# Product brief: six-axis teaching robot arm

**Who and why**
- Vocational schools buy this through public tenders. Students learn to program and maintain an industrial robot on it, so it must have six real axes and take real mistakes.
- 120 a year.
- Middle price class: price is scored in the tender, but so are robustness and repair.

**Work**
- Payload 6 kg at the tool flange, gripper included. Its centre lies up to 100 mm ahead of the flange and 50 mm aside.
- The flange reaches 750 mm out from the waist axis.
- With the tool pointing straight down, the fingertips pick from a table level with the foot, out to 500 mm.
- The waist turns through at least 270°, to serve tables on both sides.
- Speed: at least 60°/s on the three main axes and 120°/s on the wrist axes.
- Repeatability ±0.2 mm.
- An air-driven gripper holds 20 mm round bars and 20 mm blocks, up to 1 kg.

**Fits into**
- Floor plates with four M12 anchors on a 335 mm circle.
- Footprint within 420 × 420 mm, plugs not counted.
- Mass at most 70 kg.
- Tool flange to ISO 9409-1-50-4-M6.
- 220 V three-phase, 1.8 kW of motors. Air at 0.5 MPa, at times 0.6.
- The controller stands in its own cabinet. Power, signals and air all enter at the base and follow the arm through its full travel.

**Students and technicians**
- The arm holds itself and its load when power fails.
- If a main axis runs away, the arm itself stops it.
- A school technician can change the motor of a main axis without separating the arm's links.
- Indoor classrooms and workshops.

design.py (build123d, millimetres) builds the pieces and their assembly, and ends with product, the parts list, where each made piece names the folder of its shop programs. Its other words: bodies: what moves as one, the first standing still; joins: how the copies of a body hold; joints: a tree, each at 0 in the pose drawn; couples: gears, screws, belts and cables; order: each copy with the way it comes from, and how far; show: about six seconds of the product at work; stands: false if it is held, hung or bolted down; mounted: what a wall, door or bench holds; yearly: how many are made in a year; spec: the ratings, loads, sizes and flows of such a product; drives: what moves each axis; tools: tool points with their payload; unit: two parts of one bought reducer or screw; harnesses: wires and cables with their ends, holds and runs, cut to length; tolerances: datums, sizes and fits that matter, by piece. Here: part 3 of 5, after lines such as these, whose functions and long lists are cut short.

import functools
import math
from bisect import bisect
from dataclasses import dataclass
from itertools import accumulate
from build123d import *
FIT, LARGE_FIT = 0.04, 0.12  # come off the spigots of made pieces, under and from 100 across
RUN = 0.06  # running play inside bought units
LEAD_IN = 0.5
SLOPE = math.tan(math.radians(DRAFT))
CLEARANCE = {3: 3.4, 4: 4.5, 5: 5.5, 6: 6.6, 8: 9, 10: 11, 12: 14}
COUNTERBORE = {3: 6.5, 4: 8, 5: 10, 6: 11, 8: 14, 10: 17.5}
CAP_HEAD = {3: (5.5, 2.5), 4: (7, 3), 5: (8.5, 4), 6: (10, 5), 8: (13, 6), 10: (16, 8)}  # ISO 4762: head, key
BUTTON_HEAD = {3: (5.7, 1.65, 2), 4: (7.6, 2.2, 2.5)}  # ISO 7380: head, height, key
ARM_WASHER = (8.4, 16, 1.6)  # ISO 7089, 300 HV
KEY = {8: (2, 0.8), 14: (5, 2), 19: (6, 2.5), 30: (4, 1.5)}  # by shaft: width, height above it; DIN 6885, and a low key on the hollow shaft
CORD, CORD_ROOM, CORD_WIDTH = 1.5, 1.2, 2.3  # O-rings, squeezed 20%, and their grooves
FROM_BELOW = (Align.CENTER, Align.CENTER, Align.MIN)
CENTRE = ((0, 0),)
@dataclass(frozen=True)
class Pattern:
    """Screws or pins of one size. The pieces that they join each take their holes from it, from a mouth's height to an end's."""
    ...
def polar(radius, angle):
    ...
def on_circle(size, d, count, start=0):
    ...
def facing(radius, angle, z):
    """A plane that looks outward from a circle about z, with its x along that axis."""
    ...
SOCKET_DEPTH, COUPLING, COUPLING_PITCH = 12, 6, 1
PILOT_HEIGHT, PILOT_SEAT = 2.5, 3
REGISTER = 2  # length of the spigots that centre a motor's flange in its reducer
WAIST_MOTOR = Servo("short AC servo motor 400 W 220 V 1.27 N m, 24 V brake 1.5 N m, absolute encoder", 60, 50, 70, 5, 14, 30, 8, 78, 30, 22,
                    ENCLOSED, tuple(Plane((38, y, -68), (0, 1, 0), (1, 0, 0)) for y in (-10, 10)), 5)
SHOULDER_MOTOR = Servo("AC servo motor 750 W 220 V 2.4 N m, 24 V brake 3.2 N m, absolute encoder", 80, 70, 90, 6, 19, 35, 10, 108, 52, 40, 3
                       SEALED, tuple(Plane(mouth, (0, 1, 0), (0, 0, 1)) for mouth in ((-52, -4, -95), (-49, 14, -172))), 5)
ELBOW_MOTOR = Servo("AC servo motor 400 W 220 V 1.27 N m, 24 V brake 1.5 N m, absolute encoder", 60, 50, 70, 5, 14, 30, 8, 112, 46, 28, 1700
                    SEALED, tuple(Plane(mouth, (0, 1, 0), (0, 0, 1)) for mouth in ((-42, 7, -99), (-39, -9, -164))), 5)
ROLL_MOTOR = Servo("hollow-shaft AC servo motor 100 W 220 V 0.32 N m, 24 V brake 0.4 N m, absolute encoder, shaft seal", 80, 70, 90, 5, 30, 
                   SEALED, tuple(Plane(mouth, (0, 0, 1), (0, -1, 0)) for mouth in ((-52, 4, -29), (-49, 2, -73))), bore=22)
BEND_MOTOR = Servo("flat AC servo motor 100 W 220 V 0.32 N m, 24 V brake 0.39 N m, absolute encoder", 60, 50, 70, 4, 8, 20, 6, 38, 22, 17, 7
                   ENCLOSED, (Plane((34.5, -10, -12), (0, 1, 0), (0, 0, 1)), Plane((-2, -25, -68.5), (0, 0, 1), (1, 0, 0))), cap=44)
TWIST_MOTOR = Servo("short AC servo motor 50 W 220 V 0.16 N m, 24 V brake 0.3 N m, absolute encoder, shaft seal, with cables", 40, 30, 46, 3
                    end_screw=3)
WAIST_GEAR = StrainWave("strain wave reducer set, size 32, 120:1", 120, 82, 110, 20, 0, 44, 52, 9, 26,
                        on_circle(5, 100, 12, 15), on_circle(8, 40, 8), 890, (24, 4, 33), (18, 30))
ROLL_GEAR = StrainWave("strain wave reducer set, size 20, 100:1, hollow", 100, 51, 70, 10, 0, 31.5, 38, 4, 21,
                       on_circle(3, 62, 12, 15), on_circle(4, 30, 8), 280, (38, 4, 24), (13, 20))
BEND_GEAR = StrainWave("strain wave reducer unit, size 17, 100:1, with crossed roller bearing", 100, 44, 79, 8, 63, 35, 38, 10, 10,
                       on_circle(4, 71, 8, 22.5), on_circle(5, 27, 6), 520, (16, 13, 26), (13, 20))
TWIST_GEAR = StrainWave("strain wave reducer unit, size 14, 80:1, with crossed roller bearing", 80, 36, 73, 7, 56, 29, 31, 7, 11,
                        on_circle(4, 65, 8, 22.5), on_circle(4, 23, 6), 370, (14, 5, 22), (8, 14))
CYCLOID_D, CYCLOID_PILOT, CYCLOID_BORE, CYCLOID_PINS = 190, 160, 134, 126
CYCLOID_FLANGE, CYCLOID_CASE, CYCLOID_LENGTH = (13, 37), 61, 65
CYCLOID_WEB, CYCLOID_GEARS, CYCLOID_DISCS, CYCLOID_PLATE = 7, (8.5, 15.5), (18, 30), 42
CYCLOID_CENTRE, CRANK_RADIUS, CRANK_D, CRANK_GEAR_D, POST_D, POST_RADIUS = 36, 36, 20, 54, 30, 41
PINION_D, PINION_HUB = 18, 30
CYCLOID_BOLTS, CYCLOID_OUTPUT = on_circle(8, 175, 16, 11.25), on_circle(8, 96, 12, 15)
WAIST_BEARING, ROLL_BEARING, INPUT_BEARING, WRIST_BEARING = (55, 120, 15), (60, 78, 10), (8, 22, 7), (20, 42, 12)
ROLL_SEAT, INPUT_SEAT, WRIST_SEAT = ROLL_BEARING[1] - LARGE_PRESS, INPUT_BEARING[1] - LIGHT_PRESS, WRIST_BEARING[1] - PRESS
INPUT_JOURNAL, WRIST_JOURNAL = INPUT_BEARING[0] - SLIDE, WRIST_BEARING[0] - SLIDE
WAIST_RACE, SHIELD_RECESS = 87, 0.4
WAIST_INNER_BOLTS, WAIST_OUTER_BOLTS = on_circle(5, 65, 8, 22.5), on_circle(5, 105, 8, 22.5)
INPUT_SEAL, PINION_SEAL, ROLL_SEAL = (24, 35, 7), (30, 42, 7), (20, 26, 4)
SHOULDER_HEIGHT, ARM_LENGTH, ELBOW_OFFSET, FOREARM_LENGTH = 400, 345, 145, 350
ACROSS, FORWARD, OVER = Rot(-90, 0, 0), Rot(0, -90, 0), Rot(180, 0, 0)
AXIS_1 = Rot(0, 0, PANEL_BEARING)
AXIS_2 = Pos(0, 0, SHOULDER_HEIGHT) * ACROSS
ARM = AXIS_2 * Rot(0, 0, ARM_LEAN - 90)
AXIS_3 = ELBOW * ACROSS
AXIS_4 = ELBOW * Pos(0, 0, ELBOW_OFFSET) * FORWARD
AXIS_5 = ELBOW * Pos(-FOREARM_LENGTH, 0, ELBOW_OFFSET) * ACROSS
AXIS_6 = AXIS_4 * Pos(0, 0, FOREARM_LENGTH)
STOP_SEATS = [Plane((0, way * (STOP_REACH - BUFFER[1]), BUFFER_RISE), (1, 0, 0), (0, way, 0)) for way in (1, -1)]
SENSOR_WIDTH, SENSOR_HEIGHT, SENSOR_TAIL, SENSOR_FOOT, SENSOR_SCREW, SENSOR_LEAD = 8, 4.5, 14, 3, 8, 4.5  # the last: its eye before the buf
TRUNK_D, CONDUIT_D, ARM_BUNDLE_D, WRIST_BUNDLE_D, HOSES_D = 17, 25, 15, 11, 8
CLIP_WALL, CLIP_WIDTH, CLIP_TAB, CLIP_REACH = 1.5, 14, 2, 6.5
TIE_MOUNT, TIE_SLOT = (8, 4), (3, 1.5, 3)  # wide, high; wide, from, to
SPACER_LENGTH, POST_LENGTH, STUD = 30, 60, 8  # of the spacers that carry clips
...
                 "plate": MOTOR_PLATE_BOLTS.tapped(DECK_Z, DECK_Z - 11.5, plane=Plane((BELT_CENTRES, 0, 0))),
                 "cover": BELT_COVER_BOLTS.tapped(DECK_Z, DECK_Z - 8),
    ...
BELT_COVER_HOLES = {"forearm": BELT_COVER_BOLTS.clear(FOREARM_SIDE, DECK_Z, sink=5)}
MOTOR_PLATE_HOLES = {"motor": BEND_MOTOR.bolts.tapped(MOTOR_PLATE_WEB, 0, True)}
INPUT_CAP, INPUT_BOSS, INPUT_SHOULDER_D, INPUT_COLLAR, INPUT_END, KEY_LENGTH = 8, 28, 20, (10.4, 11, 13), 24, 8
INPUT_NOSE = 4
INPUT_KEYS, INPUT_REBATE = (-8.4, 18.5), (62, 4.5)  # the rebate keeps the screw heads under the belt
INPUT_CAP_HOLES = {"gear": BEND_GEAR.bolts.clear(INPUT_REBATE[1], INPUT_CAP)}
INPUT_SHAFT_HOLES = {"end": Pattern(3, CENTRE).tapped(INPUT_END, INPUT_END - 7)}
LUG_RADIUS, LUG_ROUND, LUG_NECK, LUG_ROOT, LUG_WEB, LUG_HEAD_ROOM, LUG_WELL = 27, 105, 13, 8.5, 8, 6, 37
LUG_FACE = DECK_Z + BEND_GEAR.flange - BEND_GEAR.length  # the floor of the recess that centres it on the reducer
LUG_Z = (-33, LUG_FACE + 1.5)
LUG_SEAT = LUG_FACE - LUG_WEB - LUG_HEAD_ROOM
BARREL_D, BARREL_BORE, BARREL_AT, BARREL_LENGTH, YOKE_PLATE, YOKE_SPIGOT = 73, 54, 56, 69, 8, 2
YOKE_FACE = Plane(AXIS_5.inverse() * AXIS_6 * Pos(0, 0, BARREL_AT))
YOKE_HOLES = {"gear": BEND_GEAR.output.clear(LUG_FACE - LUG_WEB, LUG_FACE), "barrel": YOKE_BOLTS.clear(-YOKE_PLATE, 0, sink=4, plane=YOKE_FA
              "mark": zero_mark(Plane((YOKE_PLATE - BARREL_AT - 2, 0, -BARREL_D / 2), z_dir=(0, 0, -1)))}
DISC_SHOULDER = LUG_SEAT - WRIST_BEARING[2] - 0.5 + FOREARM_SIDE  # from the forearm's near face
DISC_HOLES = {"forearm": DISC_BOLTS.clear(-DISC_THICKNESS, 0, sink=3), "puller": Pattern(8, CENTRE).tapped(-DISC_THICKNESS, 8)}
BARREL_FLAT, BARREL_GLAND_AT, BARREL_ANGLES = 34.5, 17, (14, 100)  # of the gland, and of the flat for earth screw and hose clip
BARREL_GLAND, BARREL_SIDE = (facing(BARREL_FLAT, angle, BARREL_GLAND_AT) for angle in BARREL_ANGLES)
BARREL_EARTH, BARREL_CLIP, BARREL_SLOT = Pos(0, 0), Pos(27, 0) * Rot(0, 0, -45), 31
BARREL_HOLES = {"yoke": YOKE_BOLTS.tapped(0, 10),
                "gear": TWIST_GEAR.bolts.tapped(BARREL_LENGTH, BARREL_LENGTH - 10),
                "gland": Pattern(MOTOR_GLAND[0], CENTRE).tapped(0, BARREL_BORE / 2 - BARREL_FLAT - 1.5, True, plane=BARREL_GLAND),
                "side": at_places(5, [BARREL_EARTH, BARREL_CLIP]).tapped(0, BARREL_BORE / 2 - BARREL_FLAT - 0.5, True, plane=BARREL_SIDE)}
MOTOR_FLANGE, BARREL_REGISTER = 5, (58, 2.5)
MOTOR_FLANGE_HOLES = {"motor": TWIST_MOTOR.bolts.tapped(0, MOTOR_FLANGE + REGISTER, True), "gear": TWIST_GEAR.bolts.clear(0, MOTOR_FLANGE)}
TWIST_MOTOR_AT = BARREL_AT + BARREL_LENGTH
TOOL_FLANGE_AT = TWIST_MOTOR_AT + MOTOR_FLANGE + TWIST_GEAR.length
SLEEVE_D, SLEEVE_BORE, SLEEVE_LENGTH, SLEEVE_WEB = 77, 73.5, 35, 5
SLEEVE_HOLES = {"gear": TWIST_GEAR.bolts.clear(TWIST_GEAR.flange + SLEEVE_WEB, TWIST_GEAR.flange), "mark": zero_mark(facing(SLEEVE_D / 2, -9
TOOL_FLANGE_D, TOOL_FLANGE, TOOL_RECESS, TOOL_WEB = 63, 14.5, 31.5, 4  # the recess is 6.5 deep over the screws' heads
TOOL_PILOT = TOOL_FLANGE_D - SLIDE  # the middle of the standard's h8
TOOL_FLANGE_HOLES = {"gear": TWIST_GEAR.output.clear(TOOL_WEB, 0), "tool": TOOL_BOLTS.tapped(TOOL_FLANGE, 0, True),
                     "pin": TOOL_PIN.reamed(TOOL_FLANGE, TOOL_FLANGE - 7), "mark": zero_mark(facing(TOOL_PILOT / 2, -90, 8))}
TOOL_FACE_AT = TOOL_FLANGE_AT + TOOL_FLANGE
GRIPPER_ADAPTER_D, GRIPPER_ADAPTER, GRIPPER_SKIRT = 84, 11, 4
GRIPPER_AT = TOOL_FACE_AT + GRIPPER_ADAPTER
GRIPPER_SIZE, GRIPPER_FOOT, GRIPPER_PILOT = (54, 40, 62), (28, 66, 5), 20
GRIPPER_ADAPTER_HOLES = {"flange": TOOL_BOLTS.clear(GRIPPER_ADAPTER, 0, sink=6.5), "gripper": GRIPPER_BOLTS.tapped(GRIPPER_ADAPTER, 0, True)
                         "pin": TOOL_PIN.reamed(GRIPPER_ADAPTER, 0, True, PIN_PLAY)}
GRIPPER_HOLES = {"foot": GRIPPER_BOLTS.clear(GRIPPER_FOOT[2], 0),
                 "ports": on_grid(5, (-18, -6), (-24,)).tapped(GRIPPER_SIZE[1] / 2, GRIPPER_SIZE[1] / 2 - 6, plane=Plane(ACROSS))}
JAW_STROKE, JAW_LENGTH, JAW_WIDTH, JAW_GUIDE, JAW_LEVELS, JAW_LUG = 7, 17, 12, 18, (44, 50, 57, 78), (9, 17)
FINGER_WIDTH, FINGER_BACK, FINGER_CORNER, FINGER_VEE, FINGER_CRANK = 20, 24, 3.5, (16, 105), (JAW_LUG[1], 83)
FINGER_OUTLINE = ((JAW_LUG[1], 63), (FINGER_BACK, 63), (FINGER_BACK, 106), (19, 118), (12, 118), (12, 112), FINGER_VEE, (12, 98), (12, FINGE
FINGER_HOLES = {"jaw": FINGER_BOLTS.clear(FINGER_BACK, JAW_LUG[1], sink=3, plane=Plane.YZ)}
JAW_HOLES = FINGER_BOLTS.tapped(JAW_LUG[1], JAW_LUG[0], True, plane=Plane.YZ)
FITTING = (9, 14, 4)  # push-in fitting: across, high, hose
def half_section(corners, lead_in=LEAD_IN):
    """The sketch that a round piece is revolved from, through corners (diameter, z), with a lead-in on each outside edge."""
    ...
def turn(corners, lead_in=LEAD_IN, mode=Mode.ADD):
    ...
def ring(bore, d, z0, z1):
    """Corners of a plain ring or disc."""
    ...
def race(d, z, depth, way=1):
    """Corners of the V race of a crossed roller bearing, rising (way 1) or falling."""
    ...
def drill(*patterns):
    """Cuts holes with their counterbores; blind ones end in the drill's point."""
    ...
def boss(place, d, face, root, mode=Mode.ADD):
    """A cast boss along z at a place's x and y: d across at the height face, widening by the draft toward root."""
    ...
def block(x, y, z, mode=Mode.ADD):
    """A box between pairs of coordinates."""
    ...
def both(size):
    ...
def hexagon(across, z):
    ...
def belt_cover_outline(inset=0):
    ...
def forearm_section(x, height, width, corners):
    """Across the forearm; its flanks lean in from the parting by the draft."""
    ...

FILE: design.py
def forearm_outside(stock=0):
    """The box, round about axis 5, and the neck that flows from it into the flange at the collar."""
    box_section = forearm_section(0, *NECK_ROWS[0][1:])
    flange, lean = NECK_ROWS[-1][0], stock and SLOPE * NECK_D / 2
    with BuildPart() as casting:
        extrude(box_section, NECK_X)
        revolve(split(box_section, Plane.XZ, Keep.BOTTOM, mode=Mode.PRIVATE), Axis.Z, 180)
        with BuildSketch(Plane.XZ):
            Polygon((-NECK_D, DECK_Z + stock), (NECK_X - stock - lean, DECK_Z + stock), (NECK_X - stock, NECK_D / 2), (-NECK_D, NECK_D / 2), align=None)
        extrude(amount=NECK_D, both=True, mode=Mode.SUBTRACT)
        loft([forearm_section(*row) for row in NECK_ROWS])
        with BuildSketch(Plane.XY):
            Polygon((flange - 1, 0), (FOREARM_END + stock + 3 * lean, 0), (FOREARM_END + stock, NECK_D / 2), (flange, NECK_D / 2),
                    (flange - 1, NECK_D / 2 - 1), align=None)
        revolve(axis=Axis.X)
    return casting.part


def forearm_room(stock=0, beyond=1):
    """The cored bay for the bend motor and the cables, open to the far side and to the spindle."""
    floor, middle = FOREARM_WALL - FOREARM_SIDE, sum(BAY_X) / 2
    with BuildPart() as room:
        block(BAY_X, both(2 * (FOREARM_HALF - FOREARM_WALL)), (floor, DECK_Z - DECK))
        fillet(room.edges(), CAST_RADIUS)
        with BuildSketch(Plane((middle, 0, DECK_Z + beyond))):
            RectangleRounded(BAY_X[1] - BAY_X[0] - 2, 2 * BAY_OPENING, 2 * CAST_RADIUS)
        extrude(amount=-DECK - beyond - 2 * CAST_RADIUS)
        for x, height, width, centre, corner in NECK_ROOM:
            with BuildSketch(Plane.YZ.offset(x)):
                with Locations((0, centre)):
                    RectangleRounded(height, width, corner)
        loft(ruled=True)
        with BuildSketch(FOREARM_FACE.offset(beyond)):
            Circle(SPINDLE_SPIGOT / 2 - stock)
        extrude(amount=NECK_ROOM[-1][0] - FOREARM_END - beyond)
        for place in (FOREARM_CLIP, FOREARM_EARTH):
            boss(place, BOSS_D - 4, place.position.Z + stock, floor - 1, Mode.SUBTRACT)
        with BuildSketch(FOREARM_GLAND):
            Circle(GLAND_SEAT / 2)
        extrude(amount=-GLAND_THREAD, mode=Mode.SUBTRACT)
    return room.part


def fork_gap():
    with BuildSketch(Plane.XZ) as gap:
        with Locations((FORK_ROOT, sum(FORK_GAP) / 2)):
            RectangleRounded(FORK_ROOT + FOREARM_HALF + 3 * FORK_CORNER, FORK_GAP[1] - FORK_GAP[0], FORK_CORNER, align=(Align.MAX, Align.CENTER))
    return gap.sketch


def make_forearm():
    with BuildPart() as forearm:
        add(forearm_outside())
        add(forearm_room(), mode=Mode.SUBTRACT)
        extrude(fork_gap(), NECK_D / 2, both=True, mode=Mode.SUBTRACT)
        with BuildSketch(FOREARM_GLAND):
            Circle(GLAND_SEAT / 2)
        extrude(amount=PAD, mode=Mode.SUBTRACT)
        turn(ring(0, BEND_GEAR.body_d, FORK_GAP[1] - FORK_CORNER, DECK_Z), 0, Mode.SUBTRACT)
        turn(ring(0, DISC_PILOT, -FOREARM_SIDE, FORK_GAP[0]), 0, Mode.SUBTRACT)
        with Locations(*WRIST_BUFFER_SEATS):
            Cylinder(WRIST_BUFFER[0] / 2, WRIST_BUFFER[1], align=FROM_BELOW, mode=Mode.SUBTRACT)
        drill(*FOREARM_HOLES.values(), *FOREARM_MARKS)
    return forearm.part


def make_belt_cover():
    height = FOREARM_SIDE - DECK_Z
    with BuildPart() as cover:
        extrude(belt_cover_outline(), height)
        fillet(cover.edges().group_by(Axis.Z)[-1].sort_by(Axis.X)[:-1], BELT_COVER_EDGE)
        with BuildPart(mode=Mode.SUBTRACT) as room:
            extrude(belt_cover_outline(BELT_COVER_WALL), height - BELT_COVER_WALL)
            fillet(room.edges().group_by(Axis.Z)[-1].sort_by(Axis.X)[:-1], BELT_COVER_EDGE - BELT_COVER_WALL)
        with BuildSketch(Plane.XY.offset(DECK_Z)):
            with Locations(*BELT_COVER_BOLTS.spots):
                Circle(BELT_COVER_BOSS / 2)
        extrude(amount=height - BELT_COVER_WALL)
        drill(*BELT_COVER_HOLES.values())
    return cover.part


def motor_plate_outline():
    with BuildSketch(Plane.XY.offset(-MOTOR_PLATE_FEET)) as outline:
        RectangleRounded(*MOTOR_PLATE, CAST_RADIUS)
    return outline.sketch


def motor_plate_slots():
    with BuildSketch() as slots:
        with Locations(*MOTOR_PLATE_BOLTS.spots):
            SlotCenterToCenter(BELT_TAKE_UP, CLEARANCE[MOTOR_PLATE_BOLTS.size])
    return slots.sketch


def make_motor_plate():
    """A bridge from which the bend motor hangs; it slides in its slots to tension the belt."""
    with BuildPart() as plate:
        extrude(motor_plate_outline(), MOTOR_PLATE_FEET + MOTOR_PLATE_WEB)
        block(both(MOTOR_PLATE[0]), both(MOTOR_PLATE_SPAN), (-MOTOR_PLATE_FEET, 0), Mode.SUBTRACT)
        Cylinder(BEND_MOTOR.pilot / 2, MOTOR_PLATE_WEB, align=FROM_BELOW, mode=Mode.SUBTRACT)
        extrude(motor_plate_slots(), MOTOR_PLATE_FEET, both=True, mode=Mode.SUBTRACT)
        drill(*MOTOR_PLATE_HOLES.values())
    return plate.part


INPUT_CAP_SECTION = [(INPUT_SEAT, -INPUT_NOSE), (INPUT_BOSS, -INPUT_NOSE), (INPUT_BOSS, 0), (INPUT_REBATE[0], 0), INPUT_REBATE, (BEND_GEAR.flange_d, INPUT_REBATE[1]),
                     (BEND_GEAR.flange_d, INPUT_CAP), (BEND_GEAR.register - FIT, INPUT_CAP),
                     (BEND_GEAR.register - FIT, INPUT_CAP + REGISTER), (INPUT_BOSS, INPUT_CAP + REGISTER), (INPUT_BOSS, INPUT_COLLAR[1]),
                     (INPUT_SEAT, INPUT_COLLAR[1]), *ring(INPUT_SEAT, INPUT_SHOULDER_D, INPUT_COLLAR[1] - INPUT_BEARING[2], INPUT_BEARING[2] - INPUT_NOSE)]


def make_input_cap():
    with BuildPart() as cap:
        turn(INPUT_CAP_SECTION)
        drill(*INPUT_CAP_HOLES.values())
    return cap.part


INPUT_SHAFT_SECTION = [(0, -PULLEY_LENGTH), (INPUT_JOURNAL, -PULLEY_LENGTH), *ring(INPUT_JOURNAL, *INPUT_COLLAR), (INPUT_JOURNAL, INPUT_END), (0, INPUT_END)]


def input_keyways():
    width, proud = KEY[INPUT_BEARING[0]]
    with BuildSketch(Plane.YZ.offset(INPUT_BEARING[0] / 2 + proud - width)) as floors:
        with Locations([(0, z) for z in INPUT_KEYS]):
            SlotOverall(KEY_LENGTH, width, rotation=90)
    return floors.sketch


def make_input_shaft():
    with BuildPart() as shaft:
        turn(INPUT_SHAFT_SECTION)
        extrude(input_keyways(), INPUT_BEARING[0] / 2, mode=Mode.SUBTRACT)
        drill(*INPUT_SHAFT_HOLES.values())
    return shaft.part


DISC_SECTION = [(0, -DISC_THICKNESS), (DISC_D, -DISC_THICKNESS), (DISC_D, 0), (DISC_PILOT - FIT, 0), (DISC_PILOT - FIT, DISC_PILOT_LENGTH),
                (DISC_NECK, DISC_PILOT_LENGTH), (DISC_NECK, DISC_SHOULDER), (WRIST_JOURNAL, DISC_SHOULDER),
                (WRIST_JOURNAL, DISC_SHOULDER + WRIST_BEARING[2]), (0, DISC_SHOULDER + WRIST_BEARING[2])]


def make_wrist_disc():
    """Closes the near cheek, and is the stub axle on which the wrist's support bearing floats."""
    with BuildPart() as disc:
        turn(DISC_SECTION)
        drill(*DISC_HOLES.values())
    return disc.part


# ---------------------------------------------------------------- Wrist and gripper


def lug_outline():
    back = YOKE_PLATE - BARREL_AT
    with BuildSketch(Plane.XY.offset(LUG_Z[0])) as outline:
        with BuildLine():
            flank = Polyline(polar(LUG_RADIUS, LUG_ROUND), (back, LUG_NECK), (back, LUG_RADIUS), (back - 1, LUG_RADIUS), (back - 1, 0))
            mirror(flank, Plane.XZ)
            CenterArc((0, 0), LUG_RADIUS, -LUG_ROUND, 2 * LUG_ROUND)
        make_face()
        fillet([v for v in outline.vertices() if abs(abs(v.Y) - LUG_NECK) < 0.01], LUG_ROOT)
    return outline.sketch


YOKE_PLATE_SECTION = [(0, -YOKE_PLATE), (BARREL_D, -YOKE_PLATE), (BARREL_D, 0), (BARREL_BORE - FIT, 0),
                      (BARREL_BORE - FIT, YOKE_SPIGOT - LEAD_IN), (BARREL_BORE - FIT - 2 * LEAD_IN, YOKE_SPIGOT), (0, YOKE_SPIGOT)]


def make_wrist_yoke():
    with BuildPart() as yoke:
        extrude(lug_outline(), LUG_Z[1] - LUG_Z[0], dir=(0, 0, 1))
        plate = revolve(half_section(YOKE_PLATE_SECTION, 0), Axis.Z, mode=Mode.PRIVATE)
        beyond_rim = revolve(half_section(ring(BARREL_D, 2 * BARREL_D, -YOKE_PLATE - LUG_ROOT, 0), 0), Axis.Z, mode=Mode.PRIVATE)
        with Locations(YOKE_FACE.location):
            add(beyond_rim, mode=Mode.SUBTRACT)
            add(plate)
        turn(ring(0, BEND_GEAR.boss_d, LUG_FACE, LUG_Z[1]), 0, Mode.SUBTRACT)
        turn(ring(0, WRIST_SEAT, LUG_Z[0], LUG_SEAT), 0, Mode.SUBTRACT)
        turn(ring(0, LUG_WELL, LUG_SEAT, LUG_FACE - LUG_WEB), 0, Mode.SUBTRACT)
        drill(*YOKE_HOLES.values())
    return yoke.part


BARREL_STEP = BARREL_LENGTH - BARREL_REGISTER[1]
BARREL_SECTION = [(BARREL_BORE, 0), (BARREL_D, 0), (BARREL_D, BARREL_LENGTH), (BARREL_REGISTER[0], BARREL_LENGTH), (BARREL_REGISTER[0], BARREL_STEP),
                  (BARREL_BORE, BARREL_STEP)]


def barrel_flats():
    with BuildSketch(BARREL_GLAND) as seat:
        Circle(GLAND_SEAT / 2)
    with BuildSketch(BARREL_SIDE) as side:
        SlotCenterPoint((BARREL_SLOT / 2, 0), (0, 0), GLAND_SEAT + 4)
    return seat.sketch, side.sketch

def make_wrist_barrel():
    with BuildPart() as barrel:
        turn(BARREL_SECTION)
        for flat in barrel_flats():
            extrude(flat, BARREL_D / 2 - BARREL_FLAT + 1, mode=Mode.SUBTRACT)
        drill(*BARREL_HOLES.values())
    return barrel.part


MOTOR_FLANGE_SECTION = [(TWIST_MOTOR.pilot, 0), (BARREL_BORE, 0), (BARREL_BORE, -REGISTER), (BARREL_REGISTER[0] - FIT, -REGISTER), (BARREL_REGISTER[0] - FIT, 0),
                        (BARREL_D, 0), (BARREL_D, MOTOR_FLANGE), (TWIST_GEAR.register - FIT, MOTOR_FLANGE),
                        (TWIST_GEAR.register - FIT, MOTOR_FLANGE + REGISTER), (TWIST_MOTOR.pilot, MOTOR_FLANGE + REGISTER)]


def make_motor_flange():
    with BuildPart() as flange:
        turn(MOTOR_FLANGE_SECTION)
        drill(*MOTOR_FLANGE_HOLES.values())
    return flange.part


SLEEVE_SECTION = [*ring(SLEEVE_BORE, SLEEVE_D, 0, SLEEVE_LENGTH), *ring(SLEEVE_BORE, TWIST_GEAR.body_d + 0.5, TWIST_GEAR.flange + SLEEVE_WEB, TWIST_GEAR.flange)]


def make_wrist_sleeve():
    """Carries the barrel on over the twist reducer and its screws."""
    with BuildPart() as sleeve:
        turn(SLEEVE_SECTION)
        drill(*SLEEVE_HOLES.values())
    return sleeve.part


TOOL_FLANGE_SECTION = [(0, -REGISTER), (TWIST_GEAR.bore - FIT, -REGISTER), (TWIST_GEAR.bore - FIT, 0), (TOOL_PILOT, 0),
                       (TOOL_PILOT, TOOL_FLANGE), (TOOL_RECESS, TOOL_FLANGE), (TOOL_RECESS, TOOL_WEB), (0, TOOL_WEB)]


def make_tool_flange():
    with BuildPart() as flange:
        turn(TOOL_FLANGE_SECTION)
        drill(*TOOL_FLANGE_HOLES.values())
    return flange.part


GRIPPER_ADAPTER_SECTION = [(GRIPPER_PILOT, 0), (TOOL_FLANGE_D, 0), (TOOL_FLANGE_D, -GRIPPER_SKIRT), (GRIPPER_ADAPTER_D, -GRIPPER_SKIRT),
                           (GRIPPER_ADAPTER_D, GRIPPER_ADAPTER), (GRIPPER_PILOT, GRIPPER_ADAPTER)]


def make_gripper_adapter():
    with BuildPart() as adapter:
        turn(GRIPPER_ADAPTER_SECTION)
        drill(*GRIPPER_ADAPTER_HOLES.values())
    return adapter.part


def finger_outline():
    """Cranked inward, with a V for round work."""
    with BuildSketch(Plane.XZ) as outline:
        Polygon(*FINGER_OUTLINE, align=None)
        fillet([v for v in outline.vertices() if (round(v.X), round(v.Y)) in (FINGER_VEE, FINGER_CRANK)], FINGER_CORNER)
    return outline.sketch


def make_finger():
    with BuildPart() as finger:
        extrude(finger_outline(), FINGER_WIDTH / 2, both=True)
        drill(*FINGER_HOLES.values())
    return finger.part


# ---------------------------------------------------------------- Bought: motors


def key_on(shaft, z0, z1, play=0, mode=Mode.ADD):
    """A parallel key on the +x side of a shaft, or with play over its back its keyway."""
    width, proud = KEY[shaft]
    block((shaft / 2 - 1.5, shaft / 2 + proud + 3 * play), both(width), (z0, z1), mode)


def motor_flutes(motor, z):
    with BuildSketch(Plane.XY.offset(z)) as flutes:
        with Locations(*motor.bolts.spots):
            Circle(COUNTERBORE[motor.screw] / 2 + 0.5)
    return flutes.sketch


def motor_outline(motor, z, shrink=0):
    """Square, with its corners cut away and fluted for the flange screws."""
    with BuildSketch(Plane.XY.offset(z)) as outline:
        Rectangle(motor.frame - shrink, motor.frame - shrink)
        Circle((motor.circle + 3 - shrink) / 2, mode=Mode.INTERSECT)
        add(motor_flutes(motor, 0), mode=Mode.SUBTRACT)
    return outline.sketch


def rotor_section(motor, play=0):
    """Shaft with magnet drum, brake disc and code disc; with play, the room they turn in."""
    drums = [(0.5 * motor.frame + 10 * play, -motor.stator + 8, -motor.flange - 4)]
    if motor.brake:
        drums.insert(0, (0.6 * motor.frame + 10 * play, -motor.stator - motor.brake / 2 - 2, -motor.stator - motor.brake / 2 + 2))
    disc = -motor.length + motor.encoder / 2
    drums.insert(0, (0.55 * motor.frame + 10 * play, disc, disc + 1.5))
    tail = -motor.length - play if motor.bore else disc - 2 - play
    inside = 0 if play else motor.bore
    corners = [(inside, tail), (motor.shaft + play, tail)]
    for d, z0, z1 in drums:
        corners += ring(motor.shaft + play, d, z0 - play, z1 + play)
    return corners + [(motor.shaft + play, motor.shaft_length), (inside, motor.shaft_length)]


def add_sockets(motor, part):
    for connector, mouth, carrier in motor.sockets:
        if carrier == part:
            with BuildSketch(mouth) as outline:
                if connector.thread:
                    Circle(connector.width / 2)
                    Rectangle(0.7 * connector.width, connector.width / 2 + 10, align=(Align.CENTER, Align.MAX))
                else:
                    RectangleRounded(connector.width, connector.height, 1.5)
            extrude(outline.sketch, -SOCKET_DEPTH)
            if connector.thread:
                with Locations(mouth):
                    Cylinder(connector.thread / 2, COUPLING, align=FROM_BELOW)


def make_motor_stator(motor):
    with BuildPart() as stator:
        with BuildSketch():
            Rectangle(motor.frame, motor.frame)
            Circle(motor.circle / 2 + motor.screw + 0.5, mode=Mode.INTERSECT)
        extrude(amount=-motor.flange)
        extrude(motor_outline(motor, -motor.flange), motor.flange - motor.stator)
        turn(ring(0, motor.pilot - FIT, -1, PILOT_HEIGHT))
        add_sockets(motor, "motor stator")
        extrude(motor_flutes(motor, -motor.flange), motor.flange - motor.stator, mode=Mode.SUBTRACT)
        turn(rotor_section(motor, RUN), 0, Mode.SUBTRACT)
        drill(motor.holes)
    return stator.part


def make_motor_brake(motor):
    with BuildPart() as brake:
        extrude(motor_outline(motor, -motor.stator, 1), -motor.brake)
        turn(rotor_section(motor, RUN), 0, Mode.SUBTRACT)
    return brake.part


ENCODER_BACK = Plane.XY.offset(-ROLL_MOTOR.length).location * OVER
ENCODER_HOLES = BUSH_BOLTS.tapped(0, -5, plane=Plane(ENCODER_BACK))


def make_motor_encoder(motor):
    with BuildPart() as encoder:
        with BuildSketch(Plane.XY.offset(-motor.length)) as outline:
            RegularPolygon((motor.cap or motor.frame - 2) / 2, 8, major_radius=False, rotation=22.5)
            fillet(outline.vertices(), motor.frame / 5)
        extrude(amount=motor.encoder)
        fillet(encoder.edges().group_by(Axis.Z)[0], motor.frame / 16)
        add_sockets(motor, "encoder")
        if motor.bore:
            drill(ENCODER_HOLES)
        else:
            turn(ring(0, 0.45 * motor.frame, -motor.length, 1 - motor.length), 0, Mode.SUBTRACT)
        turn(rotor_section(motor, RUN), 0, Mode.SUBTRACT)
    return encoder.part


def shaft_end(motor):
    return Pattern(motor.end_screw, CENTRE).tapped(motor.shaft_length, motor.shaft_length - 2.5 * motor.end_screw)


def make_motor_rotor(motor):
    with BuildPart() as rotor:
        turn(rotor_section(motor))
        if motor.bore:
            key_on(motor.shaft, SPIGOT + 2, motor.shaft_length - 2 * ROLL_SEAL[2])
            turn(ring(0, ROLL_SEAL[1], motor.shaft_length - ROLL_SEAL[2], motor.shaft_length), 0, Mode.SUBTRACT)
        else:
            key_on(motor.shaft, motor.shaft_length / 2, motor.shaft_length - 1)
        if motor.end_screw:
            drill(shaft_end(motor))
    return rotor.part


@functools.cache
def make_plug(connector):
    """Coupling nut, body and cable clamp."""
    d, length = connector.width, connector.length
    with BuildPart() as plug:
        turn([(0, COUPLING + 1), (connector.thread, COUPLING + 1), (connector.thread, 0), (d, 0), *ring(d, d - 3, 0.3 * length, 0.7 * length),
              (d, length - 6), (d - 6, length), (0, length)], 0.3)
    return plug.part


# ---------------------------------------------------------------- Bought: reducers, whose teeth are not drawn

# The units come with their output seals, those of the wrist also with an O-ring in the input face
CUP_WALL, CUP_FLOOR, CUP_MOUTH = 0.8, 1.5, 3


def flange_holes(gear):
    return gear.bolts.clear(gear.flange, 0)


def output_holes(gear):
    """The hollow set is screwed on from inside its cup; the others are tapped."""
    inside = gear.length - gear.boss - CUP_FLOOR
    return gear.output.clear(inside, gear.length) if gear is ROLL_GEAR else gear.output.tapped(gear.length, inside, True)


def make_circular_spline(gear):
    mesh, floor = gear.cup + 2 * RUN, gear.length - gear.boss
    with BuildPart() as spline:
        if gear.body_d:
            turn([(gear.register, 0), (gear.flange_d, 0), (gear.flange_d, gear.flange), (gear.body_d - FIT, gear.flange), (gear.body_d - FIT, gear.length - 2),
                  (gear.boss_d + RUN, gear.length - 2), *race(gear.boss_d + RUN, floor + gear.boss / 2 - 0.5, gear.boss / 5, -1), (gear.boss_d + RUN, floor + 1),
                  (gear.cup + 4, floor + 1), (gear.cup + 4, 0.4 * gear.length), (mesh, 0.4 * gear.length), (mesh, REGISTER + 0.5), (gear.register, REGISTER + 0.5)])
        else:
            turn(ring(mesh, gear.flange_d - FIT, 0, gear.flange))
        drill(flange_holes(gear))
    return spline.part


def make_flexspline(gear):
    floor, inside, boss_d = gear.length - gear.boss, gear.cup - 2 * CUP_WALL, gear.boss_d - FIT
    rollers = race(boss_d, floor + gear.boss / 2 - 0.5, gear.boss / 5) if gear.body_d else []
    with BuildPart() as cup:
        turn([(inside, CUP_MOUTH), (gear.cup, CUP_MOUTH), (gear.cup, floor), (boss_d, floor), *rollers, (boss_d, gear.length),
              (gear.bore, gear.length), (gear.bore, floor - CUP_FLOOR), (inside, floor - CUP_FLOOR)], 0.3)
        drill(output_holes(gear))
    return cup.part


def set_screw_hole(d, shaft, z):
    """A radial M3 hole in a hub, opposite its keyway."""
    return Pattern(3, ((0, z),)).tapped(-d / 2, 0.5 - shaft / 2, True, plane=Plane.YZ)


ROLL_SET_SCREW = set_screw_hole(ROLL_GEAR.hub[0], ROLL_MOTOR.shaft, 8.5)
PULLEY_SET_SCREW = set_screw_hole(PULLEY_D, BEND_MOTOR.shaft, 9)


def make_wave_generator(gear, shaft, shaft_length, end_screw):
    """Keyed hub, cam and flexible ball bearing."""
    hub_d, start, end = gear.hub
    cam_d = gear.cup - 2 * CUP_WALL - RUN
    with BuildPart() as cam:
        turn(ring(0, hub_d, start, end))
        turn(ring(0, cam_d, *gear.cam))
        for z in gear.cam:
            turn(ring(0.78 * cam_d, 0.92 * cam_d, z - 1, z + 1), 0, Mode.SUBTRACT)
        turn(ring(0, shaft, start, shaft_length), 0, Mode.SUBTRACT)
        key_on(shaft, start, shaft_length, FIT, Mode.SUBTRACT)
        if end_screw:
            drill(Pattern(end_screw, CENTRE).clear(end, shaft_length))
    return cam.part


CYCLOID_CASE_HOLES = CYCLOID_BOLTS.clear(*CYCLOID_FLANGE)
CYCLOID_CARRIER_HOLES = CYCLOID_OUTPUT.tapped(CYCLOID_LENGTH, CYCLOID_LENGTH - 15)
CRANK_SPOTS, POST_SPOTS = on_circle(0, 2 * CRANK_RADIUS, 2).spots, on_circle(0, 2 * POST_RADIUS, 2, 90).spots
PINION_END = CYCLOID_Y + CYCLOID_GEARS[1] + 0.5 - RING_Y


def make_cycloid_case():
    pilot = CYCLOID_PILOT - FIT
    with BuildPart() as case:
        turn([(CYCLOID_BORE, 0), (pilot, 0), *ring(pilot, CYCLOID_D, *CYCLOID_FLANGE), (pilot, CYCLOID_CASE), (CYCLOID_BORE, CYCLOID_CASE),
              *ring(CYCLOID_BORE, CYCLOID_PINS + 2, CYCLOID_PLATE - RUN, CYCLOID_WEB + RUN)])
        drill(CYCLOID_CASE_HOLES)
    return case.part


def make_cycloid_carrier():
    with BuildPart() as carrier:
        turn(ring(CYCLOID_CENTRE, CYCLOID_BORE - RUN, 0, CYCLOID_WEB))
        turn(ring(CYCLOID_CENTRE, CYCLOID_BORE - RUN, CYCLOID_PLATE, CYCLOID_LENGTH))
        with Locations(*POST_SPOTS):
            Cylinder(POST_D / 2, CYCLOID_PLATE + 1, align=FROM_BELOW)
        with Locations(*CRANK_SPOTS):
            Cylinder(CRANK_D / 2, CYCLOID_PLATE + SPIGOT, align=FROM_BELOW, mode=Mode.SUBTRACT)
        drill(CYCLOID_CARRIER_HOLES)
    return carrier.part


def make_cycloid_disc():
    # Round and centred, without its lobes and its throw
    with BuildPart() as disc:
        with BuildSketch():
            Circle(CYCLOID_PINS / 2)
            Circle(CYCLOID_CENTRE / 2, mode=Mode.SUBTRACT)
            with Locations(*POST_SPOTS):
                Circle(POST_D / 2 + 2, mode=Mode.SUBTRACT)
            with Locations(*CRANK_SPOTS):
                Circle(CRANK_D / 2, mode=Mode.SUBTRACT)
        extrude(amount=CYCLOID_DISCS[1] - CYCLOID_DISCS[0] - 0.5)
    return disc.part


def make_cycloid_crank():
    with BuildPart() as crank:
        turn([(0, 1), (CRANK_D, 1), *ring(CRANK_D, CRANK_GEAR_D - 0.2, *CYCLOID_GEARS), (CRANK_D, CYCLOID_PLATE + SPIGOT), (0, CYCLOID_PLATE + SPIGOT)])
    return crank.part


def make_cycloid_pinion():
    motor, shoulder = SHOULDER_MOTOR, CYCLOID_Y + CYCLOID_GEARS[0] - 1 - RING_Y
    with BuildPart() as pinion:
        turn([(0, motor.shaft_length), (motor.shaft, motor.shaft_length), (motor.shaft, SPIGOT), (PINION_HUB, SPIGOT), (PINION_HUB, shoulder),
              (PINION_D, shoulder), (PINION_D, PINION_END), (0, PINION_END)])
        key_on(motor.shaft, SPIGOT, motor.shaft_length, FIT, Mode.SUBTRACT)
        drill(Pattern(motor.end_screw, CENTRE).clear(PINION_END, motor.shaft_length))
    return pinion.part


def make_pulley():
    teeth, hub, recess = (PULLEY_LENGTH - BELT_WIDTH - 2, PULLEY_LENGTH - 1), INPUT_COLLAR[0] + 1.5, INPUT_BOSS + 2
    with BuildPart() as pulley:
        turn([(BEND_MOTOR.shaft, INPUT_NOSE), (hub, INPUT_NOSE), (hub, INPUT_NOSE + 1), (recess, INPUT_NOSE + 1), (recess, 1), (PULLEY_FLANGE, 1),
              *ring(PULLEY_FLANGE, PULLEY_D, *teeth), (PULLEY_FLANGE, PULLEY_LENGTH), (BEND_MOTOR.shaft, PULLEY_LENGTH)], 0)
        with BuildSketch(Plane.XY.offset(teeth[0])):
            with PolarLocations(PULLEY_D / 2 - 0.3, PULLEY_TEETH, 180 / PULLEY_TEETH):
                Circle(PULLEY_GROOVE / 2)
        extrude(amount=teeth[1] - teeth[0], mode=Mode.SUBTRACT)
        key_on(BEND_MOTOR.shaft, 0, PULLEY_LENGTH, FIT, Mode.SUBTRACT)
        drill(PULLEY_SET_SCREW)
    return pulley.part


def make_belt():
    # Its back only, without the teeth
    with BuildPart() as belt:
        with BuildSketch(Plane((BELT_CENTRES / 2, 0, PULLEY_LENGTH - BELT_WIDTH - 1.5))):
            SlotCenterToCenter(BELT_CENTRES, PULLEY_D + 2 * BELT_THICKNESS)
            SlotCenterToCenter(BELT_CENTRES, PULLEY_D, mode=Mode.SUBTRACT)
        extrude(amount=BELT_WIDTH)
    return belt.part


# ---------------------------------------------------------------- Bought: bearings and seals

WAIST_INNER_HOLES = WAIST_INNER_BOLTS.tapped(WAIST_BEARING[2], 0, True)
WAIST_OUTER_HOLES = WAIST_OUTER_BOLTS.clear(WAIST_BEARING[2], 0, sink=5.5)


def make_waist_bearing_inner():
    bore, _, width = WAIST_BEARING
    with BuildPart() as inner:
        turn([(bore, 0), (WAIST_RACE - RUN, 0), *race(WAIST_RACE - RUN, width / 2, width / 5), (WAIST_RACE - RUN, width), (bore, width)])
        drill(WAIST_INNER_HOLES)
    return inner.part


def make_waist_bearing_outer():
    _, d, width = WAIST_BEARING
    with BuildPart() as outer:
        turn([*ring(WAIST_RACE, d, 0, width), *race(WAIST_RACE, width / 2, width / 5, -1)])
        drill(WAIST_OUTER_HOLES)
    return outer.part


@functools.cache
def make_bearing_ring(size, outer):
    bore, d, width = size
    track = bore + (d - bore) / 3
    with BuildPart() as bearing_ring:
        if outer:
            turn([*ring(track + RUN, d, 0, width), *race(track + RUN, width / 2, width / 6, -1)], 0.3)
            for z in (0, width):
                turn(ring(0, bore + d - track, z - SHIELD_RECESS, z + SHIELD_RECESS), 0, Mode.SUBTRACT)
        else:
            turn([(bore, 0), (track, 0), *race(track, width / 2, width / 6), (track, width), (bore, width)], 0.3)
    return bearing_ring.part


@functools.cache
def make_lip_seal(size):
    bore, d, width = size
    with BuildPart() as seal:
        turn([(bore + 2, -width), (d, -width), (d, 0), (d - 2, 0), (d - 2, 1.5 - width), (bore + 3, 1.5 - width), (bore + 2.5, -0.5), (bore, -0.5), (bore, -1.5)], 0)
    return seal.part


@functools.cache
def make_o_ring(bore, cord=CORD):
    with BuildPart() as o_ring:
        Torus((bore + cord) / 2, cord / 2)
    return o_ring.part


def make_ring_nut():
    with BuildPart() as nut:
        turn([(ROLL_BEARING[0], -RING_NUT[1]), (RING_NUT[0], -RING_NUT[1]), (RING_NUT[0], -2), (SPINDLE_SHOULDER_D, 0), (ROLL_BEARING[0], 0)])
        with PolarLocations(RING_NUT[0] / 2, 4):
            Box(5, 6, 2 * RING_NUT[1], mode=Mode.SUBTRACT)
    return nut.part


# ---------------------------------------------------------------- Bought: gripper


def make_gripper_body():
    length, width, height = GRIPPER_SIZE
    track = both(2 * (JAW_STROKE + JAW_LENGTH))
    with BuildPart() as gripper:
        with BuildSketch():
            RectangleRounded(*GRIPPER_FOOT[:2], 6)
        extrude(amount=GRIPPER_FOOT[2])
        with BuildSketch():
            RectangleRounded(length, width, 2)
            with GridLocations(length, width / 2.5, 2, 2):
                Rectangle(4, 4, mode=Mode.SUBTRACT)  # grooves for switches
        extrude(amount=height)
        turn(ring(0, GRIPPER_PILOT - FIT, -SPIGOT, 1))
        block(track, both(JAW_GUIDE + RUN), (JAW_LEVELS[0] - RUN, JAW_LEVELS[2] + RUN), Mode.SUBTRACT)
        block(track, both(JAW_WIDTH + RUN), (JAW_LEVELS[2], height), Mode.SUBTRACT)
        drill(*GRIPPER_HOLES.values())
    return gripper.part


def make_gripper_jaw():
    rack, guide, neck, tip = JAW_LEVELS
    with BuildPart() as jaw:
        block((-JAW_STROKE, JAW_STROKE + JAW_LENGTH), (0.5, JAW_GUIDE / 2), (rack, guide - 0.5))
        block((JAW_STROKE, JAW_STROKE + JAW_LENGTH), (0.5, JAW_GUIDE / 2), (rack, guide))
        block((JAW_STROKE, JAW_STROKE + JAW_LENGTH), both(JAW_GUIDE), (guide, neck))
        block(JAW_LUG, both(JAW_WIDTH), (neck, tip))
        drill(JAW_HOLES)
    return jaw.part


# ---------------------------------------------------------------- Bought: fittings and fasteners


@functools.cache
def make_buffer(size):
    d, height = size
    with BuildPart() as buffer:
        turn(ring(0, d - 0.2, 0, height))
    return buffer.part


@functools.cache
def make_grease_nipple():
    with BuildPart() as nipple:
        turn(ring(0, 6, -5, 1))
        block(both(9), both(9), (0, 12))
        head = revolve(half_section([(0, 0), (5, 0), (5, 9), (6.5, 10.5), (6.5, 12), (4, 14), (0, 14)], 0), Axis.Z, mode=Mode.PRIVATE)
        with Locations(facing(0, 0, 8)):
            add(head)
    return nipple.part


SENSOR_HOLE = Pattern(3, ((SENSOR_SCREW, 0),)).clear(SENSOR_FOOT, 0)


@functools.cache
def make_limit_sensor():
    with BuildPart() as sensor:
        block(both(SENSOR_WIDTH), both(SENSOR_WIDTH), (0, SENSOR_HEIGHT))
        block((0, SENSOR_TAIL), both(SENSOR_WIDTH), (0, SENSOR_FOOT))
        drill(SENSOR_HOLE)
    return sensor.part


CLIP_HOLE = Pattern(5, CENTRE).clear(CLIP_TAB, 0)


@functools.cache
def make_clip(d, wall=CLIP_WALL, width=CLIP_WIDTH):
    eye = clip_eye(d, wall).position
    with BuildPart() as clip:
        with BuildSketch(Plane.YZ):
            with Locations((-CLIP_WIDTH / 2, 0)):
                Rectangle(eye.Y + CLIP_WIDTH / 2, CLIP_TAB, align=Align.MIN)
            with Locations((eye.Y, eye.Z)):
                Circle(d / 2 + wall - 0.1)
                Circle(d / 2, mode=Mode.SUBTRACT)
        extrude(amount=width / 2, both=True)
        drill(CLIP_HOLE)
    return clip.part


@functools.cache
def make_tie_mount():
    """Its cable runs along y."""
    (size, height), (slot, *levels) = TIE_MOUNT, TIE_SLOT
    with BuildPart() as mount:
        block((-size / 2, SENSOR_SCREW), both(size), (0, levels[0]))
        with Locations((SENSOR_SCREW, 0)):
            Cylinder(size / 2, SENSOR_FOOT, align=FROM_BELOW)
        Box(slot, 2 * slot, height, align=FROM_BELOW)
        block(both(size), both(slot), levels, Mode.SUBTRACT)
        drill(SENSOR_HOLE)
    return mount.part


@functools.cache
def make_gland(size):
    thread, bore, height = size
    with BuildPart() as gland:
        turn([(0, -GLAND_THREAD), (thread, -GLAND_THREAD), (thread, 0), (thread + 1.5, 0), (thread + 1.5, height - 1.5), (thread - 0.5, height), (0, height)], 0)
        extrude(hexagon(thread + 2, 0), height / 2)
        turn(ring(0, bore, -GLAND_THREAD, height), 0, Mode.SUBTRACT)
    return gland.part


BEND_OUTLET_AT = Plane((BEND_RADIUS, 0, BEND_COLLAR + BEND_RADIUS), z_dir=(1, 0, 0))


def make_swivel_elbow():
    thread = BEND_THREAD
    with BuildPart() as elbow:
        turn([(CONDUIT_D, -GLAND_THREAD), (thread, -GLAND_THREAD), (thread, 0), (thread + 6, 0), (thread + 6, BEND_COLLAR), (CONDUIT_D, BEND_COLLAR)], 0)
        with BuildSketch(Plane.XY.offset(BEND_COLLAR)):
            Circle(CONDUIT_D / 2 + 2)
            Circle(CONDUIT_D / 2, mode=Mode.SUBTRACT)
        revolve(axis=Axis((BEND_RADIUS, 0, BEND_COLLAR), (0, 1, 0)), revolution_arc=90)
        with BuildSketch(BEND_OUTLET_AT):
            Circle(thread / 2)
            Circle(CONDUIT_D / 2, mode=Mode.SUBTRACT)
        extrude(amount=BEND_OUTLET)
    return elbow.part


def spacer_hole(size, length):
    return Pattern(size, CENTRE).tapped(length, length - 2 * size, True)


@functools.cache
def make_spacer(size, length, stud):
    with BuildPart() as spacer:
        extrude(hexagon(2 * size, 0), length)
        turn(ring(0, size, -stud, 1), 0.3)
        drill(spacer_hole(size, length))
    return spacer.part


INSERT_D, CONTACT, SOCKET_KEY, POWER_KEY, FEEDBACK_KEY = 40, (1.6, 9), 3, 90, 180
CONTACTS = [(0, 0), *(spot for d, count in ((11, 6), (22, 12), (33, 18)) for spot in on_circle(0, d, count).spots)]
INSERT_RIB = ring(INSERT_D - 2, INSERT_D + 1, -6, -3)
SOCKET_HOLES = SOCKET_BOLTS.clear(SOCKET_HEIGHTS[1], 0)


def make_panel_socket(key_angle):
    """Flanged circular socket; the angle of its key tells the two apart."""
    back, flange, front = SOCKET_HEIGHTS
    with BuildPart() as socket:
        with BuildSketch():
            RectangleRounded(SOCKET_FLANGE, SOCKET_FLANGE, 4)
            Circle(INSERT_D / 2, mode=Mode.SUBTRACT)
        extrude(amount=flange)
        turn(ring(INSERT_D, SOCKET_SHELL, back, front))
        turn(INSERT_RIB, 0)
        with Locations((0, 0, back + 1)), PolarLocations(INSERT_D / 2, 1, key_angle):
            Box(SOCKET_KEY, SOCKET_KEY, front - back - 2, align=FROM_BELOW)
        drill(SOCKET_HOLES)
    return socket.part


def make_socket_insert(key_angle):
    back, face, _ = SOCKET_HEIGHTS
    with BuildPart() as insert:
        turn(ring(0, INSERT_D, back, face))
        turn(INSERT_RIB, 0, Mode.SUBTRACT)
        with Locations((0, 0, back)), PolarLocations(INSERT_D / 2, 1, key_angle):
            Box(SOCKET_KEY, SOCKET_KEY, face - back, align=FROM_BELOW, mode=Mode.SUBTRACT)
        with Locations([(x, y, face) for x, y in CONTACTS]):
            Cylinder(CONTACT[0] / 2, CONTACT[1], align=FROM_BELOW)
    return insert.part


BULKHEAD_THREAD, BULKHEAD_BACK, BULKHEAD_HEX, BULKHEAD_NUT = 12, 14, 15, 4


@functools.cache
def make_bulkhead(bore, front):
    with BuildPart() as bulkhead:
        turn(ring(0, BULKHEAD_THREAD, -BULKHEAD_BACK, front))
        extrude(hexagon(BULKHEAD_HEX, 0), BULKHEAD_NUT)
        turn(ring(0, bore, -BULKHEAD_BACK if bore == FITTING[2] else BULKHEAD_NUT, front), 0, Mode.SUBTRACT)
    return bulkhead.part


@functools.cache
def make_bulkhead_nut():
    with BuildPart() as nut:
        extrude(hexagon(BULKHEAD_HEX, 0), -BULKHEAD_NUT)
        Cylinder(BULKHEAD_THREAD / 2, 2 * BULKHEAD_NUT, mode=Mode.SUBTRACT)
    return nut.part


@functools.cache
def make_air_fitting():
    across, high, hose = FITTING
    with BuildPart() as fitting:
        turn([(2.5, -SPIGOT), (5, -SPIGOT), (5, 0), (across, 0), (across, high), (hose, high), (hose, 2), (2.5, 2)], 0.3)
    return fitting.part


LOCK_WASHER, EARTH_NUT = (5.3, 10, 0.6), (8, 4.7)  # DIN 6798, ISO 4032


def make_earth_stud():
    # Without the head, which is clinched flush into the panel
    with BuildPart() as stud:
        turn(ring(0, EARTH_STUD[0], 0, EARTH_STUD[1]), 0)
        chamfer(stud.edges().sort_by(Axis.Z)[-1], LEAD_IN)
    return stud.part


def make_earth_nut():
    across, height = EARTH_NUT
    with BuildPart() as nut:
        extrude(hexagon(across, 0), height)
        turn(ring(0, EARTH_STUD[0], 0, height), 0, Mode.SUBTRACT)
    return nut.part


@functools.cache
def make_lock_washer():
    bore, d, thickness = LOCK_WASHER
    with BuildPart() as washer:
        with BuildSketch():
            Circle(d / 2)
            Circle(bore / 2, mode=Mode.SUBTRACT)
            with PolarLocations(d / 2, 11):
                Rectangle(2.4, 0.5, mode=Mode.SUBTRACT)
        extrude(amount=thickness)
    return washer.part


@functools.cache
def make_arm_washer():
    bore, d, thickness = ARM_WASHER
    with BuildPart() as washer:
        turn(ring(bore, d, 0, thickness), 0)
    return washer.part


@functools.cache
def make_key():
    width, _ = KEY[INPUT_BEARING[0]]
    with BuildPart() as key:
        with BuildSketch(Plane.YZ):
            SlotOverall(KEY_LENGTH, width, rotation=90)
        extrude(amount=-width)
    return key.part


DOWEL = (6, 16)


@functools.cache
def make_dowel():
    with BuildPart() as dowel:
        turn(ring(0, DOWEL[0], 0, DOWEL[1]), 0.6)
    return dowel.part


@functools.cache
def make_screw(standard, size, length):
    tip = min(0.12 * size, 0.6)
    shank = [(0, -length), (size - 2 * tip, -length), (size, tip - length), (size, 0)]
    with BuildPart() as screw:
        if standard == "ISO4762":
            (head, key), height = CAP_HEAD[size], size
            turn([*shank, (head, 0), (head, 0.9 * height), (0.9 * head, height), (0, height)], 0)
        elif standard == "ISO7380":
            head, height, key = BUTTON_HEAD[size]
            turn([*shank, (head, 0), (head, 0.15 * height), (0.9 * head, 0.4 * height), (0.45 * head, height), (0, height)], 0)
        else:
            height, key = 0, size / 2
            turn([*shank, (0, 0)], 0)
        extrude(hexagon(key, height), -0.55 * (height or size), mode=Mode.SUBTRACT)
    return screw.part


# ---------------------------------------------------------------- Places


def along(frame, z):
    return frame * Pos(0, 0, z)


def round_about(frame, radius, angle, z):
    """A place on a circle about a frame's z, with its x along the circle."""
    return frame * Rot(0, 0, angle) * Pos(radius, 0, z) * Rot(0, 0, 90)


PANEL = AXIS_1 * PANEL_FACE.location
PANEL_FRONT = along(PANEL, PANEL_SHEET)
BOARD = PANEL * Pos(0, BOARD_RISE, -BOARD_STANDOFF) * Rot(0, 180, 0)
PANEL_SOCKETS = [PANEL_FRONT * Pos(spot) for spot in SOCKET_SPOTS]
TOP_PLATE = along(AXIS_1, PEDESTAL_HEIGHT)
MOTOR_1 = TOP_PLATE * WAIST_MOTOR_TURN
GEAR_1 = along(AXIS_1, WAIST_GEAR_Z)
WAIST_HOUSING = along(AXIS_1, WAIST_HOUSING_Z)
BEARING_1 = along(WAIST_HOUSING, WAIST_HOUSING_SEAT)
HUB, TURRET = Pos(0, 0, HUB_Z), Pos(0, 0, TURRET_Z)
GEAR_2, MOTOR_2, COVER = along(AXIS_2, CYCLOID_Y), along(AXIS_2, RING_Y), along(AXIS_2, COVER_Y)
CARRIER, UPPER_ARM = along(ARM, CYCLOID_Y), along(ARM, ARM_Y)
ARM_TOP = ARM * Pos(ARM_LENGTH, 0, 0)
ARM_CAPS = [UPPER_ARM * Pos(x, 0, top) for x, _, _, top in ARM_WELLS]
GEAR_3, MOTOR_3, PLATE = along(AXIS_3, ELBOW_GEAR_Y), along(AXIS_3, ELBOW_FACE_Y), along(AXIS_3, PLATE_Y)
ELBOW_FLANGE = MOTOR_3 * WAIST_MOTOR_TURN.inverse()
MOTOR_4, GEAR_4 = along(AXIS_4, ROLL_MOTOR_AT), along(AXIS_4, ROLL_MOTOR_AT + ROLL_WEB)
COLLAR, SPINDLE = along(AXIS_4, COLLAR_AT), along(AXIS_4, SPINDLE_AT)
ROLL_BEARINGS = [along(COLLAR, COLLAR_SHOULDER[1]), along(COLLAR, COLLAR_SHOULDER[0] - ROLL_BEARING[2])]
BUSH = MOTOR_4 * ENCODER_BACK
MOTOR_5 = AXIS_5 * Pos(BELT_CENTRES, 0, DECK_Z + MOTOR_PLATE_FEET)
GEAR_5 = along(AXIS_5, DECK_Z + BEND_GEAR.flange) * OVER
INPUT = along(GEAR_5, -INPUT_CAP)
INPUT_BEARINGS = [along(INPUT, INPUT_COLLAR[1] - INPUT_BEARING[2]), along(INPUT, -INPUT_NOSE)]
PULLEYS = [INPUT * OVER, INPUT * OVER * Pos(BELT_CENTRES, 0, 0)]
DISC, SUPPORT_BEARING = along(AXIS_5, -FOREARM_SIDE), along(AXIS_5, LUG_SEAT - WRIST_BEARING[2])
BARREL, MOTOR_6, GEAR_6 = along(AXIS_6, BARREL_AT), along(AXIS_6, TWIST_MOTOR_AT), along(AXIS_6, TWIST_MOTOR_AT + MOTOR_FLANGE)

FLANGE, TOOL_FACE, HAND = along(AXIS_6, TOOL_FLANGE_AT), along(AXIS_6, TOOL_FACE_AT), along(AXIS_6, GRIPPER_AT)
JAWS = [HAND, HAND * Rot(0, 0, 180)]
FACE_SEALS = [along(WAIST_HOUSING, CORD_ROOM / 2), along(COVER, -CORD_ROOM / 2), along(GEAR_3, -CORD_ROOM / 2)]
NIPPLES = [along(TURRET, TURRET_TOP) * Rot(0, 0, -135), COVER_INLET["thread"].seats(COVER)[0] * Rot(0, 0, 90)]
FOOT_WASHERS, HEAD_WASHERS = (ARM_HOLES[end].seats(UPPER_ARM) for end in ("shoulder", "elbow"))

STOP_FACES = (along(WAIST_HOUSING, WAIST_HOUSING_HEIGHT), along(AXIS_2, UPRIGHT_Y[1]), along(PLATE, PLATE_THICKNESS))
STOP_BLOCKS = [STOP_FACES[0] * WAIST_STOPS[0], *(STOP_FACES[2] * place for place in ELBOW_STOPS)]
BUFFERS = [*(STOP_BLOCKS[0] * seat.location for seat in STOP_SEATS), *(TURRET * seat for seat in PILLAR_SEATS),
           *(place * STOP_SEATS[0].location for place in STOP_BLOCKS[1:])]
SENSORS = [face * place for face, pair in zip(STOP_FACES, (WAIST_SENSORS, SHOULDER_SENSORS, ELBOW_SENSORS)) for place in pair]
WRIST_BUFFERS = [AXIS_5 * seat.location for seat in WRIST_BUFFER_SEATS]
BRACKET = TURRET * BRACKET_PLACE
SPACERS, POSTS = [PLATE * PLATE_CLIP, AXIS_5 * FOREARM_CLIP], [PANEL * PANEL_CLIP, UPPER_ARM * ARM_POST]
TRUNK_CLIPS = [AXIS_1 * PEDESTAL_FACE.location * LOWER_CLIP, BRACKET * UPPER_CLIP.location, along(POSTS[0], POST_LENGTH)]
WRIST_CLIPS = [along(place, SPACER_LENGTH) for place in SPACERS]
CONDUIT_CLIP, BUNDLE_CLIP, HOSE_CLIP = UPPER_ARM * ARM_CLIP, along(POSTS[1], POST_LENGTH), BARREL * BARREL_SIDE.location * BARREL_CLIP
CLIPS = [*TRUNK_CLIPS[:2], CONDUIT_CLIP, *WRIST_CLIPS, HOSE_CLIP, TRUNK_CLIPS[2], BUNDLE_CLIP]
# Earth screws are drawn without the lugs' thickness under them
EARTH_SEATS = [*(AXIS_1 * PEDESTAL_FACE.location * point for point in EARTH_POINTS), TURRET * TURRET_EARTH, UPPER_ARM * ARM_EARTHS[0], PLATE * PLATE_EARTH,
               AXIS_5 * FOREARM_EARTH, BARREL * BARREL_SIDE.location * BARREL_EARTH, UPPER_ARM * ARM_EARTHS[1]]
PANEL_EARTH = PANEL * Pos(EARTH_SPOT) * OVER
TIE_MOUNTS = [*(STOP_FACES[2] * place for place in PLATE_TIES), WAIST_HOUSING * HOUSING_TIE, TOP_PLATE * TOP_PLATE_TIE,
              *(TURRET * place for place in FLANK_TIES + RIB_TIES), BRACKET * BRACKET_TIE.location]
SWIVEL_ELBOW, SHOULDER_PORT = TURRET * TURRET_ELBOW, TURRET * TURRET_GLAND
ARM_PORTS = [UPPER_ARM * ARM_GLAND.location, PLATE * PLATE_GLAND]
LOOP_PORT, WRIST_GLAND = AXIS_5 * FOREARM_GLAND.location, BARREL * BARREL_GLAND.location
POWER_PLUGS, ENCODER_PLUGS = ([place * servo.mouths[k].location for servo, place in ((SHOULDER_MOTOR, MOTOR_2), (ELBOW_MOTOR, MOTOR_3), (ROLL_MOTOR, MOTOR_4))]
                              for k in (0, 1))
AIR_FITTINGS = GRIPPER_HOLES["ports"].seats(HAND)
BOARD_SPACERS = [BOARD * Pos(x, y, -BOARD_STANDOFF) for x, y in BOARD_BOLTS.spots]
DOWELS = [along(seat, -holes.depth) for holes, place in ((WAIST_HUB_HOLES["pin"], HUB), (ROLL_HOUSING_HOLES["pins"], MOTOR_4), (TOOL_FLANGE_HOLES["pin"], FLANGE))
          for seat in holes.seats(place)]

CAP, BUTTON, GRUB = "ISO4762", "ISO7380", "ISO4026"
LINKS = ("base", "turret", "upper arm", "elbow", "forearm", "wrist")
SCREWS = {  # name: standard, size, length, body, seats
    "Waist motor screw": (CAP, 5, 16, "base", WAIST_MOTOR.holes.seats(MOTOR_1)),
    "Waist flange screw": (CAP, 4, 16, "base", WAIST_FLANGE_HOLES["plate"].seats(TOP_PLATE)),
    "Waist cam screw": (CAP, 5, 12, "waist rotor", [along(MOTOR_1, WAIST_GEAR.hub[2])]),
    "Waist spline screw": (CAP, 5, 28, "base", flange_holes(WAIST_GEAR).seats(GEAR_1)),
    "Pedestal screw": (CAP, 8, 50, "base", WAIST_HOUSING_HOLES["pedestal"].seats(WAIST_HOUSING)),
    "Outer ring screw": (CAP, 5, 20, "base", WAIST_OUTER_HOLES.seats(BEARING_1)),
    "Inner ring screw": (CAP, 5, 16, "turret", WAIST_HUB_HOLES["bearing"].seats(HUB)),
    "Waist cup screw": (CAP, 8, 30, "turret", WAIST_HUB_HOLES["gear"].seats(HUB)),
    "Turret screw": (CAP, 8, 25, "turret", TURRET_HOLES["hub"].seats(TURRET)),
    "Bracket screw": (CAP, 5, 12, "turret", BRACKET_HOLES["turret"].seats(BRACKET)),
    "Cycloid case screw": (CAP, 8, 45, "turret", CYCLOID_CASE_HOLES.seats(GEAR_2)),
    "Motor ring screw": (CAP, 5, 12, "turret", COVER_HOLES["ring"].seats(COVER)),
    "Shoulder cover screw": (CAP, 6, 20, "turret", COVER_HOLES["band"].seats(COVER)),
    "Grease plug": (GRUB, 6, 6, ("base", "turret", "elbow", "elbow"), [
        *DRAIN_HOLES["thread"].seats(TOP_PLATE), *COVER_VENT["thread"].seats(COVER), *(hole.seats(MOTOR_4)[0] for hole in ROLL_GREASE_HOLES)]),
    "Pinion screw": (CAP, 5, 25, "shoulder rotor", [along(MOTOR_2, PINION_END)]),
    "Shoulder motor screw": (CAP, 6, 18, "turret", SHOULDER_MOTOR.holes.seats(MOTOR_2)),
    "Arm foot screw": (CAP, 8, 25, "upper arm", [along(seat, ARM_WASHER[2]) for seat in FOOT_WASHERS]),
    "Arm head screw": (CAP, 8, 100, "upper arm", [along(seat, ARM_WASHER[2]) for seat in HEAD_WASHERS]),
